Surveyors, building inspectors and rescue teams need a camera aircraft that one person can carry to a site, open by hand and fly within minutes. We need a folding electric quadcopter with a stabilised camera at its nose. It is a premium product, made by a specialist maker and sold through dealers. They keep spares and must be able to change a damaged arm with hand tools.

The aircraft travels in a case with its propellers fitted. It works outdoors, sometimes in drizzle, and lands on uneven ground. Users swap batteries in the field without tools, and carry spares on airliners. Dealers already stock chargers for 22.2 V packs. Some users hang a small accessory under the belly. Its plate has four M3 holes on a 50 mm square.

| Need | Target or limit |
|---|---|
| Yearly volume | 150 aircraft |
| Mass ready to fly, no accessory | 2.3 kg at most |
| Accessory | 0.25 kg, up to 60 x 60 x 35 mm deep |
| Full thrust, with accessory | at least 1.8 times the weight |
| Hover, no accessory | 25 min with a fifth of the charge left, at 230 W |
| Battery | 22.2 V nominal, 160 Wh at most (airline limit) |
| Folded, propellers on | fits 600 x 270 x 180 mm |
| Open arm | stays open under 10 N sideways at the motor |
| Camera view | level to straight down, and 50° to each side |
| Picture held level | up to 30° of bank |
| Landing with accessory | 0.6 m/s on one foot, no damage |
| Weather | drizzle |

## Design

**Air first: propellers and battery**

Endurance sets the size of everything else. I plan for 2.0 kg, so each rotor carries 4.9 N in hover. Four 324 mm discs then need 97 W of ideal power. With about 45 % of the pack's power reaching the air, and 15 W for the electronics, that makes 230 W. With 254 mm propellers the ideal power rises to 123 W and the total to about 290 W, which leaves 20 minutes. The larger ones stay.

Six lithium polymer cells in series give 22.2 V. At 5.5 Ah they hold 122 Wh, and 122 x 0.8 / 230 is 0.424 h, or 25.5 minutes. Cells of 4.5 Ah would save about 100 g but give only some 22 minutes.

Full thrust is 11 N a rotor. At 6,800 rpm that takes about 0.19 N m. I buy 3508 outrunners, balanced, with 380 rpm/V: 0.15 N m continuous and 0.30 N m peak. Hover with the accessory takes about 0.10 N m, so only full climb draws on the peak rating. The propeller sits directly on the motor, with no gearing.

**Folding four long arms beside one body**

The motors stand 410 mm apart across and 396 mm along, which leaves 72 mm between the discs fore and aft. Arms that unplug would pack smaller, but they leave loose parts and open contacts in drizzle. I hinge them: the front arms fold back, the rear arms forward, each by 128.5°.

If all four lay at one height, the folded tubes would run into each other. So the front tubes are 90 mm above the floor and the rear ones 70 mm. The 14 mm tubes then pass with 6 mm between them. The step also suits the frame: root blocks 18 mm high leave exactly the 2 mm that the deck plate needs between the front and rear levels.

Folded, the front motors land 113 mm behind the middle and the rear motors 113 mm ahead of it. The front propellers lie in line with their arms. The rear blades both swing forward. The length is 113 + 162 + 113 + 149 = 537 mm, the width 233 mm over the rear blades, and the height 159 mm over the cover.

Each arm is a 14 x 12 mm tube of 6061 aluminium. Thrust bends it with 11 N x 160 mm = 1.76 N m where it meets the hinge piece. On a section modulus of 124 mm³ that is 14 MPa, and the tube's bending lifts the motor end about 0.25 mm. Carbon would save about 6 g an arm, or 1 % of the aircraft in all, so I keep the metal. The tube is sawn, cross-drilled in a jig, glued and screwed.

The hinge is a 7075 knuckle in the fork of a 6061 root block, both milled. At 600 of each a year a casting tool wouldn't pay, and the reamed bores would need machining anyway. Two shoulder screws, one from above and one from below, form the pivot, so the motor leads can pass between them. The leads cross the pivot's axis, and folding pulls no length through the block. A half-round horn keeps them from bending over an edge.

A sprung lever hooks behind a 3 mm steel dowel. Ten newtons at the motor make 1.84 N m, or 108 N at the hook, 17 mm from the pivot. The dowel sees about 74 MPa and the hook's neck about 35 MPa. The hook is undercut by 4°, so load draws it in. A plain friction joint would have to hold the same moment by clamping alone, and would need a tool or a large knob.

**Body, battery and landing**

The four root blocks bolt to a 2 mm aluminium deck, and the front pair also to an upper plate that carries the radio. The hull hangs on these blocks through steel sleeves, so the screws don't clamp on nylon. Hull, cover and the other shells are sintered in PA12. They need ribs, bosses and undercuts, and 150 sets a year don't repay more than a dozen moulds.

The battery fills the belly and slides out to the rear, held by two spring clips. Loading it from the top would mean opening the sealed cover in the field. All cell tabs are at the rear, which keeps the current loop small near the compass. The plug floats on two rubber mounts to take up misalignment.

The accessory bolts to four inserts whose faces are 44 mm above the floor. Four separate legs stand at the corners and leave its space free. They are moulded in glass-filled nylon, as are the blades, whose 0.8 mm edges and matched weights call for a mould. One leg fits all four corners.

Cooling air enters through ten slots under the chin and leaves through the rear panel under the tail and the thumb openings beside it, so no opening faces the sky. A foam gasket seals the cover.

**Keeping the picture still**

The view to the side and the bank limit call for three driven axes. Hollow-shaft motors turn them directly: yaw 60° each way, roll 35° each way, pitch from 60° up to 30° past straight down. At 30° of bank with the camera turned 60° aside, straight down lies 26° past the aircraft's own (sin 30° x sin 60° = 0.43), and a pitch range that ended there would miss it by as much. The 30° also cover a nose raised by up to 30°. The roll motor sits behind the yaw axis and balances the camera in front, so yaw needs little torque. Roll carries its arm and the pitch motor off-centre, about 0.002 N m at rest. Both motors give 0.02 N m continuously. The pitch motor gives 0.004 N m for a camera of about 15 g that turns close to its own centre.

The gimbal hangs on four silicone dampers of 0.3 N/mm. With 90 g on them it bounces at about 18 Hz, well below the 77 Hz of the rotors in hover. A post with a washer holds it if the dampers tear.

**Wiring, assembly and repair**

Each arm carries three 18 AWG motor leads and a lamp pair inside its tube. The rear arms add an antenna lead. The motor and lamp leads end in a latched plug, whose socket is tied to the hull wall. No two sockets on the flight board have the same number of ways, so its leads can't be swapped.

The rear root blocks go into the hull first, then the deck with its motor board already soldered, then the front blocks. Arms, flight board, radio, legs, gimbal and cover follow. To change an arm, a dealer takes off the tail cap and cover, releases the contacts from the plug, frees the antenna lead on a rear arm, and removes the hinge and latch screws.

**Check against the brief**

| Need | Verdict |
|---|---|
| 150 a year | met: only blades and legs need moulds |
| Mass 2.3 kg | not shown: 2.0 kg is the planning figure; the pieces' masses must be added up; first aircraft to be weighed |
| Accessory | met: four M3 on 50 mm, 44 mm of height |
| Thrust 1.8 times weight | met at 2.0 kg: 44 N / 22.1 N = 2.0; at the full 2.3 kg it would be missed, 44 / 25.0 = 1.76, so the aircraft must stay below 2.24 kg |
| 25 min at 230 W | to be tested: 25.5 min calculated at 2.0 kg, but only about 24 if it comes out at 2.1 kg; it must then lose mass or get larger cells |
| 22.2 V, 160 Wh | met: 122 Wh; above 100 Wh the airline must approve spares, two at most |
| Dealers' chargers | not shown: the pack brings out no balance lead, so its board must balance the cells |
| Folded size | met: 537 x 233 x 159 mm in 600 x 270 x 180 mm |
| 10 N sideways | met: 35 MPa in the hook, where 6061-T6 yields at about 275 MPa; 74 MPa in the dowel, whose hardened steel bears far more |
| View | travel met: level to straight down, 60° each way for the 50° asked; propellers in the picture still open; straight down also with the nose raised by up to 30° |
| 30° of bank | met: 35° of roll; straight down with the camera turned 60° aside takes 26° of the 30° that pitch has past it |
| Landing | open: the leg must be strengthened, then tested |
| Uneven ground | not shown: a 35 mm accessory has 9 mm beneath it; the legs' flex must be worked out |
| Drizzle | to be tested |
| Arm change, battery swap | met: hand tools for the arm, none for the battery |
| Opened by hand in minutes | no tools, as the latches snap shut; still to be timed |

Some weak spots remain. With the accessory, hover drops to about 21.5 minutes. The landing puts 0.41 J into one leg, which I expect to stress it to roughly 105 MPa, close to what damp glass-filled nylon bears. The 7 mm leg must be made thicker and the stress worked out again before drop tests settle that. The cover has no screws behind its middle and relies on the tail cap there, so the long sides of the seal need a spray test. So do the thumb openings, which lead into the electronics bay. If water enters, the cover needs screws further back and the openings a baffle; the model has neither yet. In level view the front propellers enter the picture about 30° to the side and 19° up, so a wide lens will show them in its upper corners, and more so when the camera is turned. At 50° aside they begin about 12° up, so the lens's angle must be settled before release. Folding has an order: front arms first, with the blades set as described.

design.py (build123d, millimetres) builds the pieces and their assembly, and ends with product, the parts list, where each made piece names the folder of its shop programs. Its other words: bodies: what moves as one, the first standing still; joins: how the copies of a body hold; joints: a tree, each at 0 in the pose drawn; after: joints that move first; holds_by: the pair that keeps a setting, or hand, or load; stops: copies that meet at the end of a range; springs: their two ends; cables: drawn only; order: each copy with the way it comes from, and how far; show: about six seconds of the product at work; comes_out: pulls right out; in_place: wound, tied or threaded where it sits; limbs: a latch, tab or flap that bends as part of its piece; yearly: how many are made in a year; spec: the ratings, loads, sizes and flows of such a product; drives: what moves each axis; tools: tool points with their payload; balances: it walks, flies, swims or balances. Part 1 of 3:

FILE: design.py
"""Folding camera quadcopter. The nose points to -y, and +x is the aircraft's left."""

import functools
import math

from build123d import *


# Layout
MOTOR_X, MOTOR_Y = 205, 198
ARM_ANGLE = 41.5  # from the cross axis
ARM_L = 184  # hinge to motor
FRONT_Z, REAR_Z = 90, 70  # tube axes: the arms fold past each other
# name, side, end, tube height, rotor angle, swing of its two blades
ARMS = [("front right", -1, -1, FRONT_Z, -12, (-2, -12)),
        ("front left", 1, -1, FRONT_Z, 12, (-5, -5)),
        ("rear right", -1, 1, REAR_Z, 40, (1, 2)),
        ("rear left", 1, 1, REAR_Z, -40, (1, -2))]

# Fuselage
WALL = 1.8
PLAY = 0.2  # round sintered pieces
BELLY_Z, FLOOR_Z, CHIN_Z, RIM_Z = 50, 52, 122, 138
RIM = [(0, -168), (19, -167.5), (31, -164), (39, -153), (44, -140), (47.5, -124), (51, -92), (52, -60), (52, -20), (51, 35),
       (49.5, 72), (47, 100), (45, 115), (41, 125), (32, 130), (17, 131), (0, 131)]  # half width, y
TUMBLEHOME = [(46, 2.4), (80, 0.9), (112, 0.1), (146, 0)]  # z, how far the side stands in from the rim
FRONT_Y, ARCH_Y, ARCH_R = -76, -80, 24  # foot and top of the front wall, and its arch into the chin
NOSE_Y, NOSE_Z, NOSE_NOTCH = -150, 117, (33, -158, 130)  # seam, lowest edge; width, back and top of the notch
BAY_Y, LIP_Y, TRAY_Z = 81, 98, 133  # rear edge of the side walls, of the floor; underside of the tail
CLIP_WINDOW = [(95, 87), (81, 90), (61, 94), (61, 118), (66, 123), (80, 126), (95, 126)]  # y, z
EDGE_R = 3
LIP_W, LEDGE_W, LEDGE_T, LEDGE_Z = 1, 3.4, 1.35, 135.65  # the cover's rebate
GASKET_T, GASKET_W = 2, 2  # squeezed by a third; it sheds drizzle, and the vents stay open
CHIN_VENTS, VENT_SLOT = [(side * x, -122) for side in (-1, 1) for x in range(12, 41, 7)], (3, 15)
BOSS_D, BOSS_H, INSERT_HOLE, POST_D = 7, 6.8, 5, 8.4
CAP_SCREWS = [(-22, -141), (22, -141)]
CAP_TONGUE_Z = 129
BAY_RAMP = (4, 7)  # the guides at the bay's mouth: across, along
PAYLOAD_SCREWS, PAYLOAD_BOSS_D, PAYLOAD_Z = [(x, y) for x in (-25, 25) for y in (-20, 30)], 8, 44  # M3 on a 50 mm square

# Cover and tail cap
FLANGE_Z, FLANGE_TOP = 137, 139
CROWN = [(-165, 26, 23, 144, 1), (-140, 35, 31.5, 148, 1.5), (-120, 41, 36.5, 151, 2), (-92, 45, 39.5, 154, 2.5), (-55, 46, 41, 156, 2.5),
         (-12, 45, 40.5, 156, 2.5), (40, 42, 37.5, 154.5, 2), (85, 38.5, 34, 151.5, 1.5), (120, 35, 31.5, 148, 1)]  # y, half width at foot and shoulder, shoulder z, camber
SHOULDER_R, BLEND_R, FLANGE_R = 2.5, 2, 0.8
NOSE_SLOPE, TAIL_SLOPE = [(-164, 138), (-138, 150)], [(92, 153), (119, 138)]  # y, z
SCOOP = [(26, 153), (104, 151)]  # y, z of its floor
SCOOP_W, SCOOP_R, SCOOP_SLANT = 38, 9, 42
COVER_SCREWS = [(-44.5, -17), (44.5, -17), (-39.5, -126), (39.5, -126), (0, -158)]
SCALLOP_D = 11
TAIL_Y, TAIL_Z, TAIL_WALL, TAIL_SCREW, TAIL_BOSS_D = 114, (132, 140.5), 1.1, (0, 133), 6.4
TAIL_SEAM = [(40, 114), (33, 122), (22, 126)]

# Frame
PLATE_T, PLATE_W = 2, 91.4
ROOT_W, ROOT_H = 24, 18
DECK_Z = REAR_Z + ROOT_H / 2
DECK_TOP, UPPER_Z = DECK_Z + PLATE_T, FRONT_Z + ROOT_H / 2
BAY_X, BOLT_X, BOLT_SIDE = 38.5, 42.5, 7.5  # inner faces of the root blocks; their bolts
DECK_Y, UPPER_Y = (-70, 69), (-72, -35)
BOLT_SLEEVE = (4.5, 3.2, 5)  # steel: it carries a belly screw's clamp through the nylon; outside, bore, length
FRONT_BOLT_Z, REAR_BOLT_Z = DECK_Z - BOLT_SLEEVE[2], REAR_Z - ROOT_H / 2 - BOLT_SLEEVE[2]
WAIST_X, WAIST_Y = 36, 34
DECK_WINDOWS = [(0, -52, 44, 20), (0, 10, 20, 50)]  # x, y, width, length
PANEL_Y, PANEL_W, PANEL_TOP, PANEL_SCREWS = 70, 75, 124.5, [(-27, 63), (27, 63)]
CLINCH_D, PANEL_STANDOFF_L, PANEL_FOOT_H = 4.2, 6, 7.5  # clinched standoffs leave the deck's underside flat; lengths above the deck

# Arm hinge: x along the arm from the pivot's station, y toward the latch
PIVOT, LATCH_PIVOT, CATCH = (0, -7.5), (4.5, 10.5), (-3.5, 9.5)
PIN_D, PIN_PLAY, CATCH_D, CATCH_SEAT = 4, 0.03, 3, 3.02  # the catch pin is set in retaining compound
PIN_HEAD, PIN_SHOULDER, PIN_THREAD = (6, 1.4, 2), 3, 3.5  # each pivot is two M3 shoulder screws; the head's diameter, height and key
LUG_R, EAR_R = 4.5, 3.5
FORK_H, FORK_X, FORK_LEAD_IN = 13.4, -8.5, 0.6
TONGUE_H, TONGUE_X, TONGUE_Y, CHEEK_X = 13, 8, 7.2, 5.4
HEEL_Y, HEEL_RELIEF = (3, 4.5), 2.2  # only the heel meets the fork's floor; the rest stands off by more than a lead's thickness
LATCH_H, LATCH_SLOT_H = 12.2, 12.4
PIN_SEAT_Z, WASHER_SEAT_D = LATCH_H / 2, 9.2  # the shoulders seat here, in the tongue on the floor of the washers' recesses
SLEEVE_X = 24
WAY_H, WAY_X, HORN_X = 5, -21, 7  # the leads' slot: it runs between the pivot's two screws, from the root block to the knuckle's bore
HORN_R = (ROOT_W - WAY_H) / 4  # the folded leads lie round it
CHAMBER_W, CHAMBER_X, CHAMBER_WALL, CHAMBER_R = 8, -15, 1, 2.1
ARM_LINER, YOKE_LINER = (5.5, 5), (4, 3)  # nylon tubes that line the leads' ways: outside, bore
WIRE_BORE, YOKE_BORE = (outside + 0.1 for outside, _ in (ARM_LINER, YOKE_LINER))
SHORT_LINER_L, KNUCKLE_LINER_L, MOUNT_LINER_L = 7, 36, 31
LEAD_WINDOW, LEAD_WINDOW_AT, LEAD_WINDOW_R = (12.8, 10.8), (37.4, 53.3), 3  # in deck and upper plate
LINING_T = 0.8  # of the bushes in those windows and in the root blocks, and of the lead cap's skirt
BOLT_THREAD, COVER_THREAD = 8, 6.5
ROOT_COVER_T, ROOT_COVER_X, ROOT_SCREWS = 1, -9, [(-12, -7.5), (-12, 5)]
HOOK_UNDERCUT, HOOK_PLAY, HOOK_Y = 4, 0.04, (7.6, 11.4)  # the arm's load draws the hook further in; its tip and root
HOOK_RAMP, HOOK_NOSE_X = 30, -8.2  # it rides over the catch pin dry
TAIL_SIDE_Y, TAIL_END_X = (14.3, 17), 23.5
SPRING_X, SPRING_D, SPRING_WIRE, SPRING_COILS, SPRING_FREE = 15, 4, 0.6, 9, 14.3
SPRING_SEATS, SPRING_SEAT_D = (3.6, 16), 4.4
FOLD, LATCH_OPEN = 128.5, 21.7

# Tube and motor mount: x from the motor's axis
TUBE_D, TUBE_BORE, GLUE = 14, 12, 0.1
SPIGOT_L, CROSS_HOLES, CROSS_HOLE_D = 18, (4.5, 14), 2.6  # from each end of the tube
COLLAR_X, NECK_X, RISER_X = -41, -35, (-21, -15)
TUBE_L = ARM_L + COLLAR_X - SLEEVE_X
SEAT_Z, SEAT_T, SEAT_X, SEAT_W = 14, 3, 15, 26
LEAD_SLOT_X, LEAD_SLOT_W, LEAD_CAP_SCREW, SHAFT_ROOM_D = -29, 8.6, -32.4, 10
POD_WALL, POD_SCREWS, POD_GRIP, LAMP_X, LAMP_Z = 1.2, [(0, -8.8), (0, 8.8)], 3.2, 2, 7
POD_SIDE = [(-36, -4), (-31, -8.4), (-15, -8.4), (15, 8.4), (15, 11), (-22, 11), (-36, 3)]  # x, z
STUB_TOP, STUB_LEAN, STUB_L, STUB_W = (-13, -4), 18, 35, 14
ANTENNA = (1, 10, 26)

# Motor: z from its mounting face
MOTOR_D, BASE_D, BASE_H, BASE_FLOOR = 42, 41, 8, 3.5
MOTOR_PCD, HUB_SCREW_Y = 25, 6
MOTOR_SCREWS = [(MOTOR_PCD / 2 * math.cos(math.radians(a)), MOTOR_PCD / 2 * math.sin(math.radians(a))) for a in (45, 135, 225, 315)]
BASE_RIM_D, WINDOW_Z, WINDOW_H, WINDOW_W, WINDOW_PAIR = 38, 4, 2.6, 10, 17  # the windows stand in pairs, so many degrees to each side of a screw
STATOR_D, STATOR_BORE, STATOR_Z, SLOTS, BELL_Z = 35, 12.5, (4.5, 16.5), 12, 17  # over the windings
RING_BORE, RING_Z = 35.6, (8.5, 18.5)  # inside the magnets
BELL_ROOF, BELL_RIM, BELL_TOP, BELL_BOSS_D, VENTS, VENT_W = 20.3, 21.5, 22.5, 19, 8, 8
SHAFT_D, SHAFT_STUB = 4, 2.5

# Propeller
BLADE_SWING = (-127.5, 142.7)  # back to the hub, forward to the strap
BLADE_PIVOT, HUB_T, HUB_R, WING_T, WING_R, WING_L, HUB_CHANNEL = 13, 4, 5.5, 2, 3, 7.2, 10
HUB_PIVOTS, HUB_SCREWS = [(-BLADE_PIVOT, 0), (BLADE_PIVOT, 0)], [(0, -HUB_SCREW_Y), (0, HUB_SCREW_Y)]
STRAP_T, STRAP_W = 2, 7
BLADE_EYE, BLADE_PLAY, SLEEVE_BORE, BLADE_ROOT_T, BLADE_ROOT_D, BLADE_WASHER_T = 5, 0.15, 3.1, 4.5, 10.5, 1
SLEEVE_D, SLEEVE_L = BLADE_EYE - BLADE_PLAY, BLADE_ROOT_T + 2 * BLADE_WASHER_T
WAVE_T = 0.5  # a wave washer presses each blade on its plastic washers
# distance from the pivot, trailing and leading edge, pitch angle, edge thickness, arch above and below, rise
BLADE = [(3.5, -3.5, 3.5, 0, 2.6, 0.8, 0.8, 0), (7, -4, 3.8, 3, 2.3, 0.9, 0.8, 0), (11, -6.5, 5, 12, 1.6, 1.4, 0.6, 0.1),
         (15, -10.5, 7, 19, 1.1, 1.8, 0.4, 0.3), (20, -15, 8.4, 21, 0.9, 2, 0.2, 0.6), (25, -17.5, 9.1, 21, 0.8, 2, 0.1, 0.9),
         (33, -17.2, 9.6, 19.5, 0.8, 1.9, 0.1, 1.3), (47, -15.6, 9.8, 16.5, 0.8, 1.7, 0.1, 1.8), (67, -13.5, 9.6, 13.5, 0.8, 1.4, 0.1, 2.2),
         (87, -11.4, 9.1, 11.5, 0.8, 1.2, 0.1, 2.4), (107, -9.5, 8.4, 10, 0.8, 1, 0.1, 2.5), (125, -7.9, 7.6, 9, 0.8, 0.8, 0.1, 2.5),
         (135, -7, 7.1, 8, 0.8, 0.7, 0.1, 2.5), (142, -6.5, 6.7, 8, 0.8, 0.6, 0.1, 2.7), (146, -6.3, 6, 8, 0.8, 0.5, 0.1, 3.5),
         (149, -6.2, 3.5, 8, 0.8, 0.4, 0.1, 5.2)]

# Legs: x outward from the middle of the foot
LEG_T, LEG_DRAFT, FOOT_R, FOOT_RIM, FOOT_ARC = 7, 1.5, 5.5, 2.6, (-95, 67)
LEG = [(-60, 3.5), (-72.5, 26), (-72.5, BELLY_Z), (-51, BELLY_Z), (-42, 27.5)]
FOOT_WINDOW = [(-31.5, 5), (-39.5, 23.5)]
# corners, and their radii
LEG_WINDOWS = [([(-35, 5.5), (-48.5, 7), (-51, 24.5), (-42.5, 23.5)], (2, 2, 2, 2)), ([(-52, 7), (-57.5, 8.5), (-70, 28), (-54, 26)], (2, 5, 2, 2)),
               ([(-47, 27), (-69, 34), (-69.5, 41), (-55, 41)], (3, 3, 3, 3))]
LEG_SCREWS, LUG_L, LUG_T, LUG_H = [(-57.5, 45.5), (-67.5, 45.5)], 18, 5, 9
LEG_POCKET = (6.4, 1.5)  # on each face, for the screws' heads or the lug's key: width, depth
# grooves as deep core out the thick places between the windows: ends and width
LEG_CORES = [((-52, 42.5), (-46, 28.5), 2.2), ((-50.5, 27), (-45.5, 27.5), 2.6), ((-68.5, 30.5), (-65, 30), 2.2)]
BEAM_W, BEAM_Z, RIB_L = 6, 43, 28  # beams and ribs under the belly that carry the lugs
FEET = {-1: (86, 88, 30), 1: (84, 121, 33)}  # front and rear: x, y, angle from the cross axis

# Battery
PACK_WALL, PACK_PLAY, PACK_Z, PACK_Y = 1.2, 0.5, FLOOR_Z, (-68, 118)
PACK_TOP = DECK_Z - PACK_PLAY  # the cells have a tenth of their height to swell into
PACK_W, GRIP_W, GRIP_TOP, GRIP_R = 76.4, 90.6, 82.5, 7
LID_LIP = (0.9, 1.5)  # thickness, depth
CELL, CELL_GAP, CELL_TAB_PITCH = (35, 168, 7.2), 2, 17  # two stacks side by side, all tabs to the rear
CELL_X, CELL_Y = (CELL[0] + CELL_GAP) / 2, PACK_Y[0] + 2 + CELL[1] / 2
CELL_Z = [PACK_Z + PACK_WALL + (layer + 0.5) * CELL[2] for layer in range(3)]
THERMISTOR, THERMISTORS = (CELL_GAP, 6, 3.6), [(10, CELL_Z[1]), (70, CELL_Z[2])]  # between the stacks: y, z
BMS, BMS_Y = (84, 27, 1.6), 106.5
BMS_Z = PACK_Z + PACK_WALL + BMS[1] / 2
BUTTON_Z, GAUGE, GAUGE_D, GAUGE_L = 64, [(x, 73) for x in (-7.5, -2.5, 2.5, 7.5)], 3, 8.5  # the button, and four light pipes that show the charge
CLIP_T_X, CLIP_Y, CLIP_Z, CLIP_ROOT_Y = (42.7, 45.3), (52, 90), (88, 106), 85
BARB, BARB_Y, BARB_Z, CLIP_BEND = 1.7, 56, (95, 103), 3.6
CLIP_STOP_X, CLIP_STOP_Y = 40.8, (57.5, 61)
PLUG_Z, PLUG, PLUG_PITCH, PLUG_SCREW_X, PLUG_SKIN = 89.5, (15.5, 16, 8.1), 7.2, 14.5, 1.3  # XT60I, with a data contact

# Electronics
STACK_Y, STACK_PITCH, STANDOFF_L, MOUNT_H = 10, 30.5, 8, 8
BOARD_T, BOARD_R, MOTOR_BOARD, FLIGHT_BOARD = 1.6, 3, (76, 80), (50, 64)
STACK_HOLES = [(x * STACK_PITCH / 2, y * STACK_PITCH / 2) for x in (-1, 1) for y in (-1, 1)]
MOTOR_BOARD_Z = DECK_TOP + STANDOFF_L
FLIGHT_BOARD_Z = MOTOR_BOARD_Z + BOARD_T + MOUNT_H
PLUG_Y = PANEL_Y + 2 + MOUNT_H  # the plug floats on two rubber mounts
RADIO, RADIO_Y, RADIO_Z = (54, 34, 6), -54, UPPER_Z + PLATE_T
RADIO_HOLES = [(x, y) for x in (-24, 24) for y in (-14, 14)]
SINK_H, SINK_BASE, SINK_GAP, SINK_GROOVES = 9, 2, 3.6, (-19.4, -14.6, -5.2, 0, 5.2, 14.6, 19.4)
FAN_S, FAN_T, FAN_BORE, FAN_HUB, FAN_HOLES = 25, 10, 22.6, 14, [(-10, -10), (10, 10)]
GNSS_Y, GNSS_Z, GNSS_S, GNSS_HOLES = 58, 143, 37, [(x, y) for x in (-15.5, 15.5) for y in (-15.5, 15.5)]
FLOW_Y, FLOW_Z, FLOW, DUCT_W, DUCT_Y, DUCT_Z = -45, 43, (32, 16, 7), 5, -71.5, 48.5
FLOW_SCREWS = [(x, FLOW_Y) for x in (-12.5, 12.5)]

# Each arm's plug, tied to the hull's wall, and where its leads rise out of the root block
ARM_PLUG, ARM_PLUG_X, ARM_PLUG_Y, ARM_PLUG_Z, WAY = (12, 17, 8.5), 40, (6, 31), {-1: 112, 1: 106}, 3
TIE_Y, TIE_W, TIE_T, EYE_BAR = 15, 2.5, 1, 1.6
RISE_X, RISE_Y = (40.7, 42.3), 53.3

# Gimbal
YAW_Y, PITCH_Y, GIMBAL_Z = -128, -144, 63
BOX_W, BOX_Y, BOX_Z, BOX_WALL, BOX_LID_T = 37, (-151, -112), (84.5, 109), 1.6, 2
BOX_SCREW_X, CONTROLLER_Z, GIMBAL_LEAD_Y = 13.5, 94, -120
PORTS = [(7, 96.5, 9.4, 3.6), (-8.5, 96, 12, 1.4)]  # USB-C and microSD: x, z, width, height
PINHOLE = (-117, 89)  # in the right side: y, z
DAMPERS = [(side * x, y) for x, y in ((13, -142), (24, -106)) for side in (-1, 1)]
DAMPER_D, DAMPER_NECK, DAMPER_HEAD, DAMPER_BORE = 11, 5, 7, 2.5
KEEPER_Y, KEEPER_D, KEEPER_HOLE, KEEPER_TOP, KEEPER_WASHER = -133, 6, 9.5, 127, (12, 3.2, 1)  # a post through the chin holds the gimbal if the dampers tear
# diameter, length, base length, bore, thread, half pitch of the base's and of the rotor's screws
PAN_MOTOR, TILT_MOTOR = (22, 8.5, 3, 3.5, 2, 6, 5), (11, 11, 6, 2.4, 1.6, 3.2, 3.2)
YOKE_T, YAW_ARM_W, YAW_ARM_Z, ROLL_Y = 3, 18, 81, -104
ROLL_ARM_H, ROLL_ARM_T, TILT_X = 11, 4, -23
TILT_GRIP, TILT_HEAD_D, LEAD_GROOVE = 2, 3.2, (8, 2.4, 2)
CAMERA, CAMERA_Z, CAMERA_SPLIT, WINDOW = (20, 18), (-10, 10), 6.7, (17, 15, 1)
CAMERA_R, CAMERA_BEVEL, WINDOW_R = 5, 0.6, 3.5
SENSOR = 13
YAW_RANGE, ROLL_RANGE, PITCH_RANGE, OVERRUN = 60, 35, 180, 2  # the hard stops stand so far beyond the controller's ranges
PITCH_START = 30  # from straight up; pitch ends as far past straight down. The camera is drawn at the start
STOP_D, STOP_SEAT, STOP_END = 2, 2.02, 0.2  # dowels, set in retaining compound; their chamfer
YAW_STOP_R, YAW_STOP_L = 13.5, 16  # its head runs in a sector of the box, and its foot stops the roll arm
PITCH_STOP_R, PITCH_STOP_ANGLE, PITCH_STOP_L, PITCH_STOP_X = 7, 25, 18, -8  # its tip runs in a groove of the camera

# Fasteners, by thread
BUTTON_HEAD = {2.5: (4.7, 1.4, 1.5), 3: (5.7, 1.65, 2)}  # ISO 7380: diameter, height, key
CAP_HEAD = {1.6: (3, 1.6, 1.5), 2: (3.8, 2, 1.5), 2.5: (4.5, 2.5, 2), 3: (5.5, 3, 2.5)}  # ISO 4762
PAN_HEAD = {2.2: (4.2, 1.8), 2.9: (5.5, 2.4)}  # tapping screws
PITCH = {1.6: 0.35, 2: 0.4, 2.5: 0.45, 3: 0.5}
CLEAR = {1.6: 1.8, 2: 2.4, 2.5: 2.9, 3: 3.4}
INSERT = {2.5: 3.5, 3: 4}  # brass, set hot
LEAD_IN = 0.3
PILOT = 1.7  # for 2.2 mm tapping screws

# Solder pads, from the middle of their boards
PHASE_PAD_X, PHASE_PAD_Y, LAMP_PAD, SUPPLY_PAD, LINK_Y = (14, 23, 32), 37, (36, 21), (5, 36), -35
CELL_PAD_X, PACK_PAD, DATA_PAD = CELL_X + CELL_TAB_PITCH / 2, (17, -9.5), (0, 38)
FINE_PAD_Y, FINE_PITCH, THERMISTOR_PAD_X, PACK_DATA_PAD = 11.3, 3.7, 9, (-33, -11)  # the cells' taps along the board's lower edge; thermistors and button along its upper
HEAVY_HOLE, PHASE_HOLE = 3, 1.6  # for 14 and 18 AWG
SOCKET_Y = (-6, 5.5)  # along the flight board's sides

ADD, CUT, KEEP = Mode.ADD, Mode.SUBTRACT, Mode.INTERSECT
COS, SIN = math.cos(math.radians(ARM_ANGLE)), math.sin(math.radians(ARM_ANGLE))
HINGE_X, HINGE_Y = MOTOR_X - ARM_L * COS, MOTOR_Y - ARM_L * SIN


# Features that many pieces share

def block(xs, ys, zs, mode=ADD, r=0):
    """A block between bounds, with upright edges of radius r. One number stands for a centred size."""
    (x0, x1), (y0, y1), (z0, z1) = (sorted(s) if isinstance(s, tuple) else (-s / 2, s / 2) for s in (xs, ys, zs))
    with BuildSketch(Plane.XY.offset(z0)) as base:
        with Locations(((x0 + x1) / 2, (y0 + y1) / 2)):
            RectangleRounded(x1 - x0, y1 - y0, r) if r else Rectangle(x1 - x0, y1 - y0)
    extrude(Plane.XY.offset(z0) * base.sketch_local, z1 - z0, dir=(0, 0, 1), mode=mode)


def rounds(d, spots, span, mode=ADD, axis="Z"):
    """Cylinders along an axis over span, at spots on the two other axes."""
    low, high = sorted(span) if isinstance(span, tuple) else (-span / 2, span / 2)
    mid = (low + high) / 2
    places = {"X": lambda a, b: Location((mid, a, b), (0, 90, 0)), "Y": lambda a, b: Location((a, mid, b), (90, 0, 0)), "Z": lambda a, b: Pos(a, b, mid)}
    with Locations(*[places[axis](*spot) for spot in spots]):
        Cylinder(d / 2, high - low, mode=mode)


def holes(d, spots, span, axis="Z"):
    rounds(d, spots, span, CUT, axis)


def lead_in(d, spots, z, facing=1):
    """Chamfers the mouths of upright holes, in a face at z that looks up or down."""
    with Locations(*[Pos(x, y, z - facing * LEAD_IN / 2) * Rot(90 - 90 * facing, 0, 0) for x, y in spots]):
        Cone(d / 2, d / 2 + LEAD_IN, LEAD_IN, mode=CUT)


def prism(points, span, mode=ADD, axis="Z", radii=None):
    """An outline on the two other axes, extruded along an axis over span. radii rounds corners by their number."""
    low, high = sorted(span) if isinstance(span, tuple) else (-span / 2, span / 2)
    plane = {"X": Plane.YZ.offset(low), "Y": Plane.XZ.offset(-high), "Z": Plane.XY.offset(low)}[axis]
    extrude(plane * outline(points, radii), high - low, dir=plane.z_dir, mode=mode)


def outline(points, radii=None):
    with BuildSketch() as shape:
        with BuildLine():
            Polyline(*points, close=True)
        make_face()
        for k, r in (radii or {}).items():
            fillet(shape.vertices().sort_by_distance((*points[k], 0))[0], r)
    return shape.sketch


def turned(points, mode=ADD):
    """A profile of radii and heights, revolved about z."""
    revolve(Plane.XZ * outline(points), Axis.Z, mode=mode)


def sector(radii, angles):
    """A ring's sector about the origin, between two radii and two angles."""
    (r0, r1), (a0, a1) = radii, angles
    with BuildSketch() as shape:
        with BuildLine():
            inner, outer = (CenterArc((0, 0), r, a0, a1 - a0) for r in (r0, r1))
            Line(inner @ 0, outer @ 0)
            Line(inner @ 1, outer @ 1)
        make_face()
    return shape.sketch


def mirrored(half):
    """A closed outline from its half at positive x."""
    return [*half, *[(-x, y) for x, y in reversed(half) if x]]


def across(half):
    """A closed outline from its half at positive y."""
    return [*half, *[(x, -y) for x, y in reversed(half) if y]]


def arm_place(side, end, z):
    """The frame of an arm: x outward along the tube from the hinge's station, z up."""
    return Pos(side * HINGE_X, end * HINGE_Y, z) * Rot(0, 0, math.degrees(math.atan2(end * SIN, side * COS)))


def hinge_place(side, end, z):
    """The same, turned over on two arms, so that y points to the latch and all four share their pieces."""
    return arm_place(side, end, z) * Rot(0 if side * end > 0 else 180, 0, 0)


def leg_place(side, end):
    x, y, angle = FEET[end]
    return Pos(side * x, end * y, 0) * Rot(0, 0, end * angle if side > 0 else 180 - end * angle)


def station(x, y):
    """How far along an arm a point lies that is x from the aircraft's middle and y beside the arm's axis."""
    return (x - HINGE_X + y * SIN) / COS


ROOT_BOLTS = [(station(BOLT_X, y), y) for y in (-BOLT_SIDE, BOLT_SIDE)]
BOLT_Y = [HINGE_Y + x * SIN + y * COS for x, y in ROOT_BOLTS]
LEG_POCKET_AT = ((LEG_SCREWS[0][0] + LEG_SCREWS[1][0]) / 2, LEG_SCREWS[0][1])
FRONT_BOLTS, REAR_BOLTS = ([(side * BOLT_X, end * y) for side in (-1, 1) for y in BOLT_Y] for end in (-1, 1))


# Fuselage

def plan(inset, z):
    """The rim's outline, set in by inset, as a face at height z."""
    points = [Vector(x, y, z) for x, y in RIM]
    knots = [0]
    for a, b in zip(points, points[1:]):
        knots.append(knots[-1] + (b - a).length)
    ends = [Vector(1, 0, 0), Vector(-1, 0, 0)]
    rim = Edge.make_spline(points, ends, parameters=knots, scale=False)
    moved = [p + Vector(0, 0, 1).cross(rim.tangent_at(p)) * inset for p in points]
    halves = [Edge.make_spline([Vector(s * p.X, p.Y, z) for p in moved], [e * s for e in ends], parameters=knots, scale=False) for s in (1, -1)]
    return Face(Wire(halves))


def slab(inset, zs, mode=ADD):
    extrude(plan(inset, zs[0]), zs[1] - zs[0], dir=(0, 0, 1), mode=mode)


@functools.cache
def skin(wall=0):
    """The fuselage below the rim, or with wall the room inside it."""
    with BuildPart() as body:
        loft([plan(inset + wall, z) for z, inset in TUMBLEHOME])
        low = FLOOR_Z if wall else BELLY_Z
        top = RIM_Z + wall
        side = [(-175, top), (-175, NOSE_Z + wall), (-161, NOSE_Z + wall), (NOSE_Y + 3, CHIN_Z + wall), (ARCH_Y + wall, CHIN_Z + wall),
                (FRONT_Y + wall, low), (140, low), (140, top)]
        prism(side, 120, KEEP, "X", {2: 12 - wall, 3: 12 + wall, 4: ARCH_R + wall, 5: 2 * EDGE_R - wall})
        chine = [e for e in body.edges() if e.bounding_box().min.Z < top - 1 and e.geom_type != GeomType.LINE and abs(e.center().X) > 1]
        fillet(chine, EDGE_R - wall)
    return body.part


@functools.cache
def tub():
    """The shell from which hull and nose cap are parted."""
    with BuildPart() as room:
        add(skin(WALL))
        block(120, (-180, 140), (LEDGE_Z - LEDGE_T, RIM_Z + 5), CUT)
        for x, y in COVER_SCREWS:  # webs from the posts to the wall
            block((x, math.copysign(60, x)) if x else 4, (y - 2, y + 2) if x else (y, -180), (LEDGE_Z - 6, RIM_Z), CUT)
        prism([(BAY_Y - WALL, 124.8), (BAY_Y - WALL, 127), (86, LEDGE_Z - LEDGE_T), (140, LEDGE_Z - LEDGE_T), (140, 124.8)], 120, CUT, "X")
    with BuildPart() as shell:
        add(skin())
        add(room.part, mode=CUT)
        prism([(BAY_Y, FLOOR_Z + 0.01), (BAY_Y, 126), (88, TRAY_Z), (140, TRAY_Z), (140, 40), (LIP_Y, 40), (LIP_Y, FLOOR_Z + 0.01)], 120, CUT, "X")
        slab(LEDGE_W, (LEDGE_Z - LEDGE_T, RIM_Z + 1), CUT)
        slab(LIP_W, (LEDGE_Z, RIM_Z + 1), CUT)
    return shell.part


def leg_pocket(out=0):
    """The slot round a leg's two screws, grown by out."""
    with BuildSketch() as slot:
        SlotCenterToCenter(LEG_SCREWS[0][0] - LEG_SCREWS[1][0], LEG_POCKET[0] + 2 * out)
    return slot.sketch


def make_hull():
    with BuildPart() as seats:
        for side in (-1, 1):
            for end, top in ((-1, DECK_Z), (1, REAR_Z - ROOT_H / 2)):  # of the frame
                for y in BOLT_Y:
                    block((side * BAY_X, side * 55), (end * y - POST_D / 2, end * y + POST_D / 2), (BELLY_Z + 1, top))
            wide, long = BAY_RAMP  # ramps lead the battery in, and the faces behind them stop its grip
            prism([(side * x, y) for x, y in ((BAY_X, BOLT_Y[1]), (BAY_X, BAY_Y - long), (BAY_X + wide, BAY_Y), (55, BAY_Y), (55, BOLT_Y[1]))], (BELLY_Z + 1, REAR_Z - ROOT_H / 2))
            block((side * (CLIP_T_X[1] + 0.5), side * 55), (BARB_Y + PACK_PLAY, CLIP_WINDOW[2][0] - 1), (BARB_Z[0] - 1, BARB_Z[1] + 1))  # catches of the battery's clips
            for end, z in ARM_PLUG_Z.items():  # eyes for the cable ties
                x, y, zs = ARM_PLUG_X + ARM_PLUG[0] / 2, end * TIE_Y, (z - ARM_PLUG[2] / 2, z + ARM_PLUG[2] / 2)
                block((side * x, side * 55), (y - 5, y + 5), zs)
                block((side * (x + EYE_BAR), side * (x + EYE_BAR + TIE_T + 0.5)), (y - TIE_W / 2 - 0.4, y + TIE_W / 2 + 0.4), zs, CUT)
        add(skin(WALL / 2), mode=KEEP)
    with BuildPart() as bosses:
        rounds(BOSS_D, COVER_SCREWS[:4], (FLANGE_Z - BOSS_H, FLANGE_Z))
        rounds(BOSS_D, CAP_SCREWS, (CHIN_Z + 1, CAP_TONGUE_Z))
        rounds(TAIL_BOSS_D, [TAIL_SCREW], (TRAY_Z, FLANGE_TOP))
        block(TAIL_BOSS_D - 0.4, (TAIL_SCREW[1] - 5, TAIL_SCREW[1]), (TRAY_Z, LEDGE_Z))
        for _, side, end, *_ in ARMS:  # the legs' lugs, each with a beam across the belly and a rib to the frame's seats
            face = leg_place(side, end) * Pos(LEG_POCKET_AT[0], -side * end * LEG_T / 2, 0)
            lug = face * Pos(0, -side * end * LUG_T / 2, BELLY_Z + 0.5 - LUG_H / 2)
            with Locations(lug):
                Box(LUG_L, LUG_T, LUG_H + 1)
            extrude(face * Pos(0, 0, LEG_POCKET_AT[1]) * Rot(-90 * side * end, 0, 0) * leg_pocket(-PLAY), LEG_POCKET[1])
            x, y, _ = (lug * Pos(-LUG_L / 2, 0, 0)).position
            block((0, x + side * 2), (y + end * 1.5, y + end * (1.5 - BEAM_W)), (BEAM_Z, BELLY_Z + 1))
            y = lug.position.Y
            prism([(y, BELLY_Z + 1), (y, BEAM_Z), (y - end * RIB_L / 2, BEAM_Z), (y - end * RIB_L, BELLY_Z + 1)], (side * (BAY_X - 4.5), side * (BAY_X + 0.5)), axis="X")
        block(FLOW[0], (FLOW_Y - FLOW[1] / 2, FLOW_Y + FLOW[1] / 2), (FLOW_Z, BELLY_Z + 1), r=3)  # pad and duct of the flow sensor
        prism([(DUCT_Y - 1.5, BELLY_Z + 1), (DUCT_Y + 3.5, DUCT_Z - 1.5), (FLOW_Y, DUCT_Z - 1.5), (FLOW_Y, BELLY_Z + 1)], DUCT_W + 4, axis="X")
        rounds(PAYLOAD_BOSS_D, PAYLOAD_SCREWS, (PAYLOAD_Z, BELLY_Z + 1))  # the payload's bosses, on ribs that run out to the side walls
        for _, y in PAYLOAD_SCREWS[:2]:
            prism(mirrored([(BAY_X + 4, BELLY_Z + 1), (PAYLOAD_SCREWS[-1][0], PAYLOAD_Z + 0.5)]), (y - 1.5, y + 1.5), axis="Y")
    with BuildPart() as openings:
        for _, side, end, z, *_ in ARMS:
            with Locations(arm_place(side, end, z) * Pos(-22, 0, PLAY / 2)):
                Box(44, ROOT_W + 2 * PLAY, ROOT_H + PLAY)
            with Locations(*[leg_place(side, end) * Pos(x, -side * end * (LEG_T + LUG_T - 0.5) / 2, h) * Rot(90, 0, 0) for x, h in LEG_SCREWS]):
                Cylinder(INSERT[3] / 2, LUG_T + LEG_POCKET[1] + 1)
        for spots, top in ((COVER_SCREWS[:4], FLANGE_Z), (CAP_SCREWS, CAP_TONGUE_Z), ([TAIL_SCREW], FLANGE_TOP)):
            rounds(INSERT[2.5], spots, (top - INSERT_HOLE, top))
        for spots, seat in ((FRONT_BOLTS, FRONT_BOLT_Z), (REAR_BOLTS, REAR_BOLT_Z)):
            rounds(BOLT_SLEEVE[0] + GLUE, spots, (seat, seat + BOLT_SLEEVE[2]))
            rounds(6, spots, (BELLY_Z - 1, seat))
        rounds(DAMPER_NECK, DAMPERS, (CHIN_Z - 1, CHIN_Z + 3))
        rounds(9, [(0, GIMBAL_LEAD_Y)], (CHIN_Z - 1, CHIN_Z + 3))
        rounds(KEEPER_HOLE, [(0, KEEPER_Y)], (CHIN_Z - 1, CHIN_Z + 3))
        rounds(INSERT[3], PAYLOAD_SCREWS, (PAYLOAD_Z, BELLY_Z + 0.8))
        for x, y in CHIN_VENTS:
            block((x - VENT_SLOT[0] / 2, x + VENT_SLOT[0] / 2), (y - VENT_SLOT[1] / 2, y + VENT_SLOT[1] / 2), (CHIN_Z - 1, CHIN_Z + 3), r=1.4)
        prism([(DUCT_Y, FLOOR_Z + 1), (DUCT_Y, FLOOR_Z - 0.5), (DUCT_Y + 3.5, DUCT_Z), (FLOW_Y + 2, DUCT_Z), (FLOW_Y + 2, FLOOR_Z + 1)], DUCT_W, axis="X")
        block(DUCT_W, (FLOW_Y - 4, FLOW_Y + 2), (FLOW_Z, BELLY_Z), r=2)
        rounds(PILOT, FLOW_SCREWS, (FLOW_Z, BELLY_Z))
    with BuildPart() as hull:
        add(tub())
        block(120, (-180, NOSE_Y + PLAY), (100, 150), CUT)
        prism(CLIP_WINDOW, 120, CUT, "X", {3: 4})
        add([seats.part, bosses.part])
        add(openings.part, mode=CUT)
    return hull.part


def make_nose_cap():
    width, back, top = NOSE_NOTCH
    with BuildPart() as cap:
        add(tub())
        block(120, (NOSE_Y, 150), (40, 150), CUT)
        with BuildPart(mode=Mode.PRIVATE) as hood:
            block(width + 2 * WALL, (-175, back + WALL), (NOSE_Z - 1, top + WALL))
            add(skin(WALL / 2), mode=KEEP)
        add(hood.part)
        block(width, (-175, back), (100, top), CUT)
        for x, y in CAP_SCREWS:  # tongues into the hull
            prism([(NOSE_Y - 6, CHIN_Z - 2.5), (NOSE_Y - 0.5, CHIN_Z + 0.5), (NOSE_Y - 0.5, CAP_TONGUE_Z), (y + 3.5, CAP_TONGUE_Z), (y + 3.5, CAP_TONGUE_Z + 2),
                   (NOSE_Y - 6, CAP_TONGUE_Z + 2)], (x - 3.5, x + 3.5), axis="X")
        holes(CLEAR[2.5], CAP_SCREWS, (CAP_TONGUE_Z, CAP_TONGUE_Z + 2))
        rounds(BOSS_D, COVER_SCREWS[4:], (FLANGE_Z - BOSS_H, FLANGE_Z))
        holes(INSERT[2.5], COVER_SCREWS[4:], (FLANGE_Z - INSERT_HOLE, FLANGE_Z))
    return cap.part


def crown_section(y, foot, shoulder, z, camber, wall):
    """The cover across the aircraft at y: two cheeks and a cambered top."""
    low = FLANGE_Z + 0.5 - wall
    foot += (foot - shoulder) * (FLANGE_TOP - low) / (z - FLANGE_TOP)
    foot, shoulder, z = foot - wall, shoulder - wall * 0.75, z - wall
    with BuildSketch() as section:
        with BuildLine():
            Polyline((shoulder, z), (foot, low), (-foot, low), (-shoulder, z))
            ThreePointArc((-shoulder, z), (0, z + camber), (shoulder, z))
        make_face()
        fillet(section.vertices().group_by(Axis.Y)[-1], SHOULDER_R - wall / 2)
    return Plane.XZ.offset(-y) * section.sketch


def crown(wall=0):
    """The raised part of the cover, or with wall the room under it."""
    with BuildPart() as body:
        loft([crown_section(*row, wall) for row in CROWN])
        for (ya, za), (yb, zb) in (NOSE_SLOPE, TAIL_SLOPE):
            rise = (zb - za) / (yb - ya)
            drop = wall * math.hypot(1, rise)
            prism([(ya - 12, za - 12 * rise - drop), (yb + 12, zb + 12 * rise - drop), (yb + 12, 175), (ya - 12, 175)], 120, CUT, "X")
            if not wall:
                fillet([edge for edge in body.edges(Select.NEW) if edge.center().Z > FLANGE_TOP], BLEND_R)
    return body.part


def scoop(wall=0):
    """The hollow in the cover's rear, or with wall the room that it takes below."""
    (y0, z0), (y1, z1) = SCOOP
    with BuildPart() as hollow:
        with BuildSketch(Plane((0, y0, z0 - wall), x_dir=(1, 0, 0), z_dir=(0, z0 - z1, y1 - y0))) as floor:
            with Locations((0, 60 - wall / 2)):
                RectangleRounded(SCOOP_W + wall, 120, SCOOP_R)
        extrude(floor.sketch, 9, taper=-SCOOP_SLANT)
        fillet(hollow.faces().sort_by(Axis.Z)[0].edges(), BLEND_R + 1)
    return hollow.part


def make_cover():
    with BuildPart() as room:
        add(crown(WALL))
        add(scoop(WALL), mode=CUT)
        holes(SCALLOP_D + 2 * WALL, COVER_SCREWS, (FLANGE_Z - 5, 170))
    with BuildPart() as cover:
        add(crown())
        slab(LIP_W + 0.3, (FLANGE_Z, FLANGE_TOP))
        fillet(cover.edges(Select.NEW).group_by(Axis.Z)[-1], BLEND_R)
        fillet(cover.faces().filter_by(Axis.Z).sort_by(Axis.Z)[-1].outer_wire().edges(), FLANGE_R)
        add(scoop(), mode=CUT)
        fillet(cover.edges(Select.NEW), BLEND_R)
        holes(SCALLOP_D, COVER_SCREWS, (FLANGE_TOP, 170))
        add(room.part, mode=CUT)
        holes(CLEAR[2.5], COVER_SCREWS, (FLANGE_Z, FLANGE_TOP))
        posts = [(x, GNSS_Y + y) for x, y in GNSS_HOLES]
        rounds(5.2, posts, (GNSS_Z, SCOOP[1][1] - 0.2))
        holes(PILOT, posts, (GNSS_Z, GNSS_Z + 6))
    return cover.part


def make_cover_gasket():
    with BuildPart() as gasket:
        slab(LIP_W + PLAY, (0, GASKET_T))
        slab(LIP_W + PLAY + GASKET_W, (0, GASKET_T), CUT)
    return gasket.part


def make_tail_cap():
    seat = FLANGE_TOP
    with BuildPart() as cap:
        slab(-PLAY - TAIL_WALL, TAIL_Z)
        chamfer(cap.edges().group_by(Axis.Z)[-1], 1)
        rounds(TAIL_BOSS_D + 2 * (PLAY + TAIL_WALL), [TAIL_SCREW], TAIL_Z)
        slab(-PLAY, (TAIL_Z[0], seat), CUT)
        block(120, (-180, TAIL_Y), (120, 150), CUT)
        prism(mirrored([(TAIL_SEAM[0][0], TAIL_Y - 5), *TAIL_SEAM]), (seat - 1, 150), CUT, radii={2: 8, 3: 20, 4: 20, 5: 8})
        holes(TAIL_BOSS_D + 2 * PLAY, [TAIL_SCREW], (TAIL_Z[0], seat))
        block(TAIL_BOSS_D, (TAIL_SCREW[1] - 5, TAIL_SCREW[1]), (TAIL_Z[0], seat), CUT)
        holes(CLEAR[2.5], [TAIL_SCREW], TAIL_Z)
    return cap.part


def make_rear_panel():
    with BuildPart() as panel:
        block(PANEL_W, (PANEL_Y, PANEL_Y + 2), (DECK_TOP, PANEL_TOP))
        block(PANEL_W, (PANEL_Y, BAY_Y - 2.2), (PANEL_TOP - WALL, PANEL_TOP))
        for x, y in PANEL_SCREWS:
            block((x - 4, x + 4), (y - 4, PANEL_Y), (DECK_TOP, DECK_TOP + PANEL_FOOT_H))
            prism([(y + 3.5, DECK_TOP + PANEL_FOOT_H), (PANEL_Y, DECK_TOP + PANEL_FOOT_H), (PANEL_Y, PANEL_TOP - 8)], (x - 1, x + 1), axis="X")
        for side in (-1, 1):  # stops that keep a thumb from over-bending the battery's clips
            block((side * (PANEL_W / 2 - 4.5), side * PANEL_W / 2), (CLIP_STOP_Y[0], PANEL_Y), (BARB_Z[0] - 2, BARB_Z[1] + 2))
            block((side * PANEL_W / 2, side * CLIP_STOP_X), CLIP_STOP_Y, (BARB_Z[0] - 2, BARB_Z[1] + 2))
        holes(CLINCH_D + PLAY, PANEL_SCREWS, (DECK_TOP, DECK_TOP + PANEL_STANDOFF_L + PLAY))
        holes(CLEAR[3], PANEL_SCREWS, (DECK_TOP, DECK_TOP + PANEL_FOOT_H))
        spots = [(-PLUG_SCREW_X, PLUG_Z), (PLUG_SCREW_X, PLUG_Z)]
        rounds(8, spots, (PANEL_Y - 4, PANEL_Y), axis="Y")
        holes(INSERT[3], spots, (PANEL_Y - 4, PANEL_Y + 2), "Y")
        block(PLUG[0] + 3, (PANEL_Y - 1, PANEL_Y + 3), (PLUG_Z - 5.2, PLUG_Z + 5.2), CUT)
        for x in range(-21, 22, 6):  # air outlet
            block((x - 1.5, x + 1.5), (PANEL_Y - 1, PANEL_Y + 3), (PLUG_Z + 12, PANEL_TOP - 6), CUT)
    return panel.part


STANDOFFS = [(x, STACK_Y + y) for x, y in STACK_HOLES]


def lead_windows(end):
    (w, l), (x, y) = LEAD_WINDOW, LEAD_WINDOW_AT
    for side in (-1, 1):
        block((side * x - w / 2, side * x + w / 2), (end * y - l / 2, end * y + l / 2), (0, PLATE_T), CUT, LEAD_WINDOW_R)


def make_lead_bush():
    with BuildPart() as bush:
        for out, zs, mode in ((0.7, (0, 1), ADD), (-GLUE, (-PLATE_T + PLAY, 0), ADD), (-GLUE - LINING_T, (-PLATE_T, 1), CUT)):
            block(LEAD_WINDOW[0] + 2 * out, LEAD_WINDOW[1] + 2 * out, zs, mode, LEAD_WINDOW_R + out)
    return bush.part


def make_deck_plate():
    half, (front, rear) = PLATE_W / 2, DECK_Y
    edge = [(half, front), (half, -WAIST_Y - 5), (WAIST_X, -WAIST_Y + 4), (WAIST_X, WAIST_Y - 4), (half, WAIST_Y + 5), (half, rear - 1)]
    with BuildPart() as deck:
        prism(mirrored(edge), (0, PLATE_T), radii=dict.fromkeys(range(12), 4))
        for x, y, w, l in DECK_WINDOWS:
            block((x - w / 2, x + w / 2), (y - l / 2, y + l / 2), (0, PLATE_T), CUT, 4)
        lead_windows(1)
        holes(3.2, FRONT_BOLTS + REAR_BOLTS, (0, PLATE_T))
        holes(CLINCH_D, PANEL_SCREWS + STANDOFFS, (0, PLATE_T))
    return deck.part


def make_upper_plate():
    with BuildPart() as plate:
        block(PLATE_W, UPPER_Y, (0, PLATE_T), r=4)
        block(36, (RADIO_Y - 10, RADIO_Y + 10), (0, PLATE_T), CUT, 4)
        lead_windows(-1)
        holes(3.2, FRONT_BOLTS, (0, PLATE_T))
        holes(CLEAR[2.5], [(x, RADIO_Y + y) for x, y in RADIO_HOLES], (0, PLATE_T))
    return plate.part


def round_footed(r, corners, radii):
    """An outline that runs through corners and closes in an arc about the middle of the foot."""
    with BuildSketch() as side:
        with BuildLine():
            foot = CenterArc((0, FOOT_R), r, FOOT_ARC[0], FOOT_ARC[1] - FOOT_ARC[0])
            Polyline(foot @ 0, *corners, foot @ 1)
        make_face()
        for k, radius in radii.items():
            fillet(side.vertices().sort_by_distance((*corners[k], 0))[0], radius)
    return side.sketch


def make_leg():
    """Moulded flat, parted at z = 0; y is up on the aircraft."""
    with BuildPart() as leg:
        extrude(round_footed(FOOT_R, LEG, {0: 16, 1: 30, 4: 6}), LEG_T / 2, dir=(0, 0, 1), taper=LEG_DRAFT)
        for window in (round_footed(FOOT_R - FOOT_RIM, FOOT_WINDOW, {0: 2, 1: 1.5}), *(outline(corners, dict(enumerate(radii))) for corners, radii in LEG_WINDOWS)):
            extrude(window, LEG_T / 2, dir=(0, 0, 1), taper=-LEG_DRAFT, mode=CUT)
        extrude(Pos(*LEG_POCKET_AT, LEG_T / 2 - LEG_POCKET[1]) * leg_pocket(), LEG_POCKET[1], taper=-LEG_DRAFT, mode=CUT)
        for a, b, width in LEG_CORES:
            with BuildSketch(Plane.XY.offset(LEG_T / 2 - LEG_POCKET[1])) as core:
                SlotCenterPoint((Vector(a) + Vector(b)) / 2, b, width)
            extrude(core.sketch, LEG_POCKET[1], taper=-LEG_DRAFT, mode=CUT)
        holes(CLEAR[3], LEG_SCREWS, LEG_T)
        mirror(about=Plane.XY)
    return leg.part


# Arm

def tapped_both_ends(d, spots, depth):
    """Holes through the root block, tapped from above and below."""
    holes(d - PITCH[d], spots, ROOT_H)
    for way in (-1, 1):
        holes(d, spots, (way * ROOT_H / 2, way * (ROOT_H / 2 - depth)))


def lead_slot(side, xs, out=0, mode=CUT):
    """A slot with round ends along the arm, from the tube's axis to y = side, grown by out."""
    with BuildSketch() as slot:
        with Locations((side / 2, 0)):
            SlotCenterToCenter(abs(side), WAY_H + 2 * out)
    extrude(Plane.YZ.offset(xs[0]) * slot.sketch, xs[1] - xs[0], dir=(1, 0, 0), mode=mode)


CHAMBER = [(CHAMBER_X, -CHAMBER_W / 2), (CHAMBER_X, CHAMBER_W / 2), *((station(BAY_X + CHAMBER_WALL, y), y) for y in (CHAMBER_W / 2, -CHAMBER_W / 2))]


def make_root_block():
    half = ROOT_W / 2
    with BuildPart() as root:
        prism([(station(BAY_X, -half), -half), (PIVOT[0], -half), (PIVOT[0] + 4.4, PIVOT[1] + 1), (-0.3, half), (station(BAY_X, half), half)], ROOT_H, radii={0: 1, 3: 2})
        rounds(2 * LUG_R, [PIVOT], ROOT_H)
        block((FORK_X, 10), 30, FORK_H, CUT)
        prism(CHAMBER, ROOT_H, CUT, radii={0: 3.9, 1: 3.9, 2: CHAMBER_R, 3: CHAMBER_R})  # the leads turn upward here, walled off from the battery
        lead_slot(PIVOT[1], (WAY_X, FORK_X), LINING_T + GLUE)
        holes(PIN_D, [PIVOT], ROOT_H)
        holes(CATCH_SEAT, [CATCH], ROOT_H)
        for face in (-1, 1):
            prism([(LUG_R - FORK_LEAD_IN, face * FORK_H / 2), (LUG_R + 1, face * (FORK_H / 2 + FORK_LEAD_IN + 1)), (LUG_R + 1, face * FORK_H / 2)], 30, CUT, "Y")
            lead_in(PIN_D, [PIVOT], face * ROOT_H / 2, face)
        lead_in(CATCH_SEAT, [CATCH], ROOT_H / 2)
        tapped_both_ends(3, ROOT_BOLTS, BOLT_THREAD)
        tapped_both_ends(2.5, ROOT_SCREWS, COVER_THREAD)
    return root.part


def make_root_bush():  # it lines the slot in which the leads swing
    with BuildPart() as bush:
        lead_slot(PIVOT[1], (WAY_X, FORK_X - PLAY), LINING_T, ADD)
        lead_slot(PIVOT[1], (WAY_X, FORK_X))
    return bush.part


def make_root_cover():
    half, hull = ROOT_W / 2, 52.2
    with BuildPart() as cover:
        prism([(station(hull, -half), -half), (ROOT_COVER_X, -half), (ROOT_COVER_X, half), (station(hull, half), half)], ROOT_COVER_T, radii={0: 0.5})
        holes(2.7, ROOT_SCREWS, ROOT_COVER_T)
    return cover.part


def spigot(start, way):
    """The end that is bonded into the tube, with a lead-in, and threads for the cross screws."""
    r = TUBE_BORE / 2 - GLUE
    revolve(outline([(start, 0), (start, r), (start + way * (SPIGOT_L - 0.4), r), (start + way * SPIGOT_L, r - 0.4), (start + way * SPIGOT_L, 0)]), Axis.X)
    holes(2.5, [(start + way * x, 0) for x in CROSS_HOLES], TUBE_D, "Y")

def make_knuckle():
    half, relief = ROOT_W / 2, FORK_X + HEEL_RELIEF
    with BuildPart() as knuckle:
        prism([(FORK_X, HEEL_Y[0]), (relief, HEEL_Y[0] - HEEL_RELIEF), (relief, PIVOT[1] + 1.6), (PIVOT[0] - 3.8, PIVOT[1] - 2.4), (PIVOT[0], -half), (TONGUE_X, -half),
               (TONGUE_X, TONGUE_Y), (-2.5, TONGUE_Y), (FORK_X + 1.5, 6), (FORK_X, HEEL_Y[1])], TONGUE_H, radii={1: 4.1})
        rounds(2 * LUG_R, [PIVOT], TONGUE_H)
        prism([(CHEEK_X, -7.2), (TONGUE_X, -7.2), (TONGUE_X, LATCH_PIVOT[1]), (LATCH_PIVOT[0], LATCH_PIVOT[1]), (LATCH_PIVOT[0] - EAR_R + 0.11, LATCH_PIVOT[1] - 0.87)], ROOT_H)
        rounds(2 * EAR_R, [LATCH_PIVOT], ROOT_H)
        block((FORK_X, TONGUE_X), (TONGUE_Y, 20), LATCH_SLOT_H, CUT)
        rounds(TUBE_D, [(0, 0)], (TONGUE_X, SLEEVE_X), axis="X")
        spigot(SLEEVE_X, 1)
        holes(WIRE_BORE, [(0, 0)], (HORN_X, SLEEVE_X + SPIGOT_L), "X")
        lead_slot(-ROOT_W, (FORK_X, HORN_X))
        holes(3, [PIVOT], TONGUE_H)
        holes(PIN_D, [LATCH_PIVOT], ROOT_H)
        for face in (-1, 1):
            holes(WASHER_SEAT_D, [PIVOT], (face * PIN_SEAT_Z, face * TONGUE_H / 2))
            prism([(FORK_X + FORK_LEAD_IN, face * TONGUE_H / 2), (FORK_X, face * (TONGUE_H / 2 - FORK_LEAD_IN)), (FORK_X, face * TONGUE_H / 2)], 30, CUT, "Y")
            lead_in(PIN_D, [LATCH_PIVOT], face * ROOT_H / 2, face)
        holes(SPRING_SEAT_D, [(SPRING_X, 0)], (SPRING_SEATS[0], TUBE_D), "Y")
    return knuckle.part


def make_lead_horn():
    with BuildPart() as horn:
        rounds(2 * HORN_R, [(HORN_X, HORN_R - ROOT_W / 2)], WAY_H - 2 * GLUE)
        block((HORN_X, 20), 30, 30, CUT)
    return horn.part


def hook_face(y):
    """A point on the face that holds the catch pin. Its normal passes the latch's pivot on the side that shuts the latch."""
    lean = math.atan2(LATCH_PIVOT[1] - CATCH[1], LATCH_PIVOT[0] - CATCH[0]) + math.radians(HOOK_UNDERCUT)
    return CATCH[0] - (CATCH_D / 2 + HOOK_PLAY + (y - CATCH[1]) * math.sin(lean)) / math.cos(lean), y


def make_latch():
    (inner, outer), tip, root = TAIL_SIDE_Y, hook_face(HOOK_Y[0]), hook_face(HOOK_Y[1])
    nose = (HOOK_NOSE_X, tip[1] + (tip[0] - HOOK_NOSE_X) * math.tan(math.radians(HOOK_RAMP)))
    with BuildPart() as latch:
        prism([(TAIL_END_X, inner), (TAIL_END_X, outer), (12, outer), (LATCH_PIVOT[0], LATCH_PIVOT[1] + EAR_R), (-6.5, 13.6), (HOOK_NOSE_X, 12.2), nose, tip, root,
               (-1.5, root[1]), (-0.6, TONGUE_Y), (4.3, TONGUE_Y), (7.7, 8.4), (7.7, inner)], LATCH_H, radii={1: 1.5, 2: 8, 3: 8, 7: 0.2, 8: 1.55, 9: 1.55, 12: 1.5, 13: 1.6})
        holes(3, [LATCH_PIVOT], LATCH_H)
        holes(SPRING_SEAT_D, [(SPRING_X, 0)], (inner, SPRING_SEATS[1]), "Y")
    return latch.part


def make_latch_spring():
    with BuildPart() as spring:
        length = SPRING_SEATS[1] - SPRING_SEATS[0]
        rounds(SPRING_D, [(0, 0)], (0, length))
        holes(SPRING_D - 2 * SPRING_WIRE, [(0, 0)], (0, length))
    return spring.part


TUBE_HOLES = [*CROSS_HOLES, *(TUBE_L - x for x in CROSS_HOLES)]


def make_arm_tube():
    with BuildPart() as tube:
        rounds(TUBE_D, [(0, 0)], (0, TUBE_L), axis="X")
        holes(TUBE_BORE, [(0, 0)], (0, TUBE_L), "X")
        holes(CROSS_HOLE_D, [(x, 0) for x in TUBE_HOLES], TUBE_D + 1, "Y")
    return tube.part


def pod_plan(wall=0):
    half = [(SEAT_X - wall, SEAT_W / 2 - wall), (-15 + wall / 3, SEAT_W / 2 - wall), (-23, TUBE_D / 2 + PLAY + POD_WALL - wall), (-37, TUBE_D / 2 + PLAY + POD_WALL - wall)]
    return across(half), {0: 3 - wall, 7: 3 - wall, 1: 6, 6: 6, 2: 6, 5: 6}


def make_motor_mount():
    with BuildPart() as mount:
        prism(across([(SEAT_X, SEAT_W / 2), (-15, SEAT_W / 2), (RISER_X[0], 9.5)]), (SEAT_Z - SEAT_T, SEAT_Z), radii={0: 3, 5: 3, 1: 6, 4: 6})
        block((NECK_X, RISER_X[1]), TUBE_D, TUBE_D)
        block(RISER_X, TUBE_D, (0, SEAT_Z))
        rounds(TUBE_D - 0.1, [(0, 0)], (COLLAR_X, NECK_X), axis="X")
        spigot(COLLAR_X, -1)
        holes(WIRE_BORE, [(0, 0)], (COLLAR_X - SPIGOT_L, RISER_X[1]), "X")
        block((LEAD_SLOT_X, RISER_X[0]), LEAD_SLOT_W, (0, TUBE_D), CUT, 2.1)
        holes(2, [(LEAD_CAP_SCREW, 0)], (0, TUBE_D))
        holes(SHAFT_ROOM_D, [(0, 0)], (0, SEAT_Z))
        holes(CLEAR[3], MOTOR_SCREWS, (0, SEAT_Z))
        holes(2.5, POD_SCREWS, (0, SEAT_Z))
    return mount.part


STUB = Pos(STUB_TOP[0], 0, STUB_TOP[1]) * Rot(0, -STUB_LEAN, 0)


def make_front_pod():
    top = SEAT_Z - SEAT_T
    (x0, z0), (x1, z1) = POD_SIDE[2:4]
    with BuildPart() as body:
        prism(POD_SIDE, 30, axis="Y", radii={0: 4, 1: 4, 2: 5, 3: 2, 6: 4})
        points, radii = pod_plan()
        prism(points, 30, KEEP, radii=radii)
    with BuildPart() as room:
        prism([(-40, z0 + POD_WALL), (x0, z0 + POD_WALL), (x1, z1 + POD_WALL + 0.2), (x1, top + 1), (-40, top + 1)], 30, axis="Y")
        points, radii = pod_plan(POD_WALL)
        prism(points, 30, KEEP, radii=radii)
        holes(7.6, POD_SCREWS, 30)
        holes(8, [(LAMP_X, 0)], (-10, LAMP_Z))
    with BuildPart() as pod:
        add(body.part)
        add(room.part, mode=CUT)
        holes(CLEAR[2.5], POD_SCREWS, 30)
        holes(5.2, POD_SCREWS, (-10, top - POD_GRIP))
        holes(5.1, [(LAMP_X, 0)], 30)  # the lamp's seat
    return pod.part


def make_rear_pod():
    with BuildPart() as stub:
        prism([(-4.5, 0), (4.5, 0), (2, -STUB_L), (-2, -STUB_L)], STUB_W, axis="Y", radii={2: 1, 3: 1})
    (x0, z0), (x1, z1) = POD_SIDE[2:4]
    with BuildPart() as fin:
        add(STUB * stub.part)
        prism([(-40, z0 + 0.6), (x0, z0 + 0.6), (x1, z1 + 0.6), (x1, 20), (-40, 20)], 30, CUT, "Y")
    with BuildPart() as pod:
        add(make_front_pod())
        add(fin.part)
        with Locations(STUB * Pos(0, 0, 2 - STUB_L / 2 + 0.5)):  # the antenna's pocket
            Box(ANTENNA[0] + 0.6, ANTENNA[1] + 0.6, STUB_L + 1, mode=CUT)
    return pod.part


def make_lead_cap():
    low, front = TUBE_D / 2, -MOTOR_D / 2 - 0.6
    with BuildPart() as cap:
        prism([(front, low), (front, 22.6), (front - 2.5, 22.6), (-30, 16.2), (-30, low + 1.5), (NECK_X, low + 1.5), (NECK_X, low)], 11, axis="Y", radii={2: 3, 3: 5})
        prism([(front, low), (front, 21.4), (front - 2, 21.4), (-28.8, 15.7), (-28.8, low)], LEAD_SLOT_W, CUT, "Y")
        back, skirt = LEAD_SLOT_X + PLAY, LEAD_SLOT_W - 2 * PLAY  # the skirt lines the mount's slot, and keeps the cap from turning
        block((LEAD_SLOT_X, front), LEAD_SLOT_W, (low, low + 1))
        block((back, front), skirt, (WIRE_BORE / 2 + PLAY, low), r=2)
        block((back + LINING_T, front + 2), skirt - 2 * LINING_T, (0, low + 1), CUT, 1.2)
        holes(CLEAR[2], [(LEAD_CAP_SCREW, 0)], (low, low + 1.5))
    return cap.part


# Motor, bought wound, balanced and tested

def motor_window(width, angle):
    with BuildSketch() as window:
        with Locations((0, WINDOW_Z + WINDOW_H / 2)):
            SlotOverall(width, WINDOW_H)
    extrude(Rot(0, 0, angle) * (Plane.YZ.offset(STATOR_D / 2) * window.sketch), BASE_D - STATOR_D, mode=CUT)


def make_motor_base():
    bore, tube, rim = SHAFT_D / 2, STATOR_BORE / 2, BASE_RIM_D / 2
    with BuildPart() as base:
        turned([(bore, 0), (BASE_D / 2 - 2, 0), (BASE_D / 2, 2.5), (BASE_D / 2, BASE_H), (rim, BASE_H), (rim, BASE_FLOOR), (tube, BASE_FLOOR), (tube, BELL_Z), (bore, BELL_Z)])
        for angle in range(45, 360, 90):
            for step in (-WINDOW_PAIR, WINDOW_PAIR):
                motor_window(WINDOW_W, angle + step)
        motor_window(7, 180)  # for the leads
        holes(3, MOTOR_SCREWS, (0, BASE_FLOOR))
    return base.part
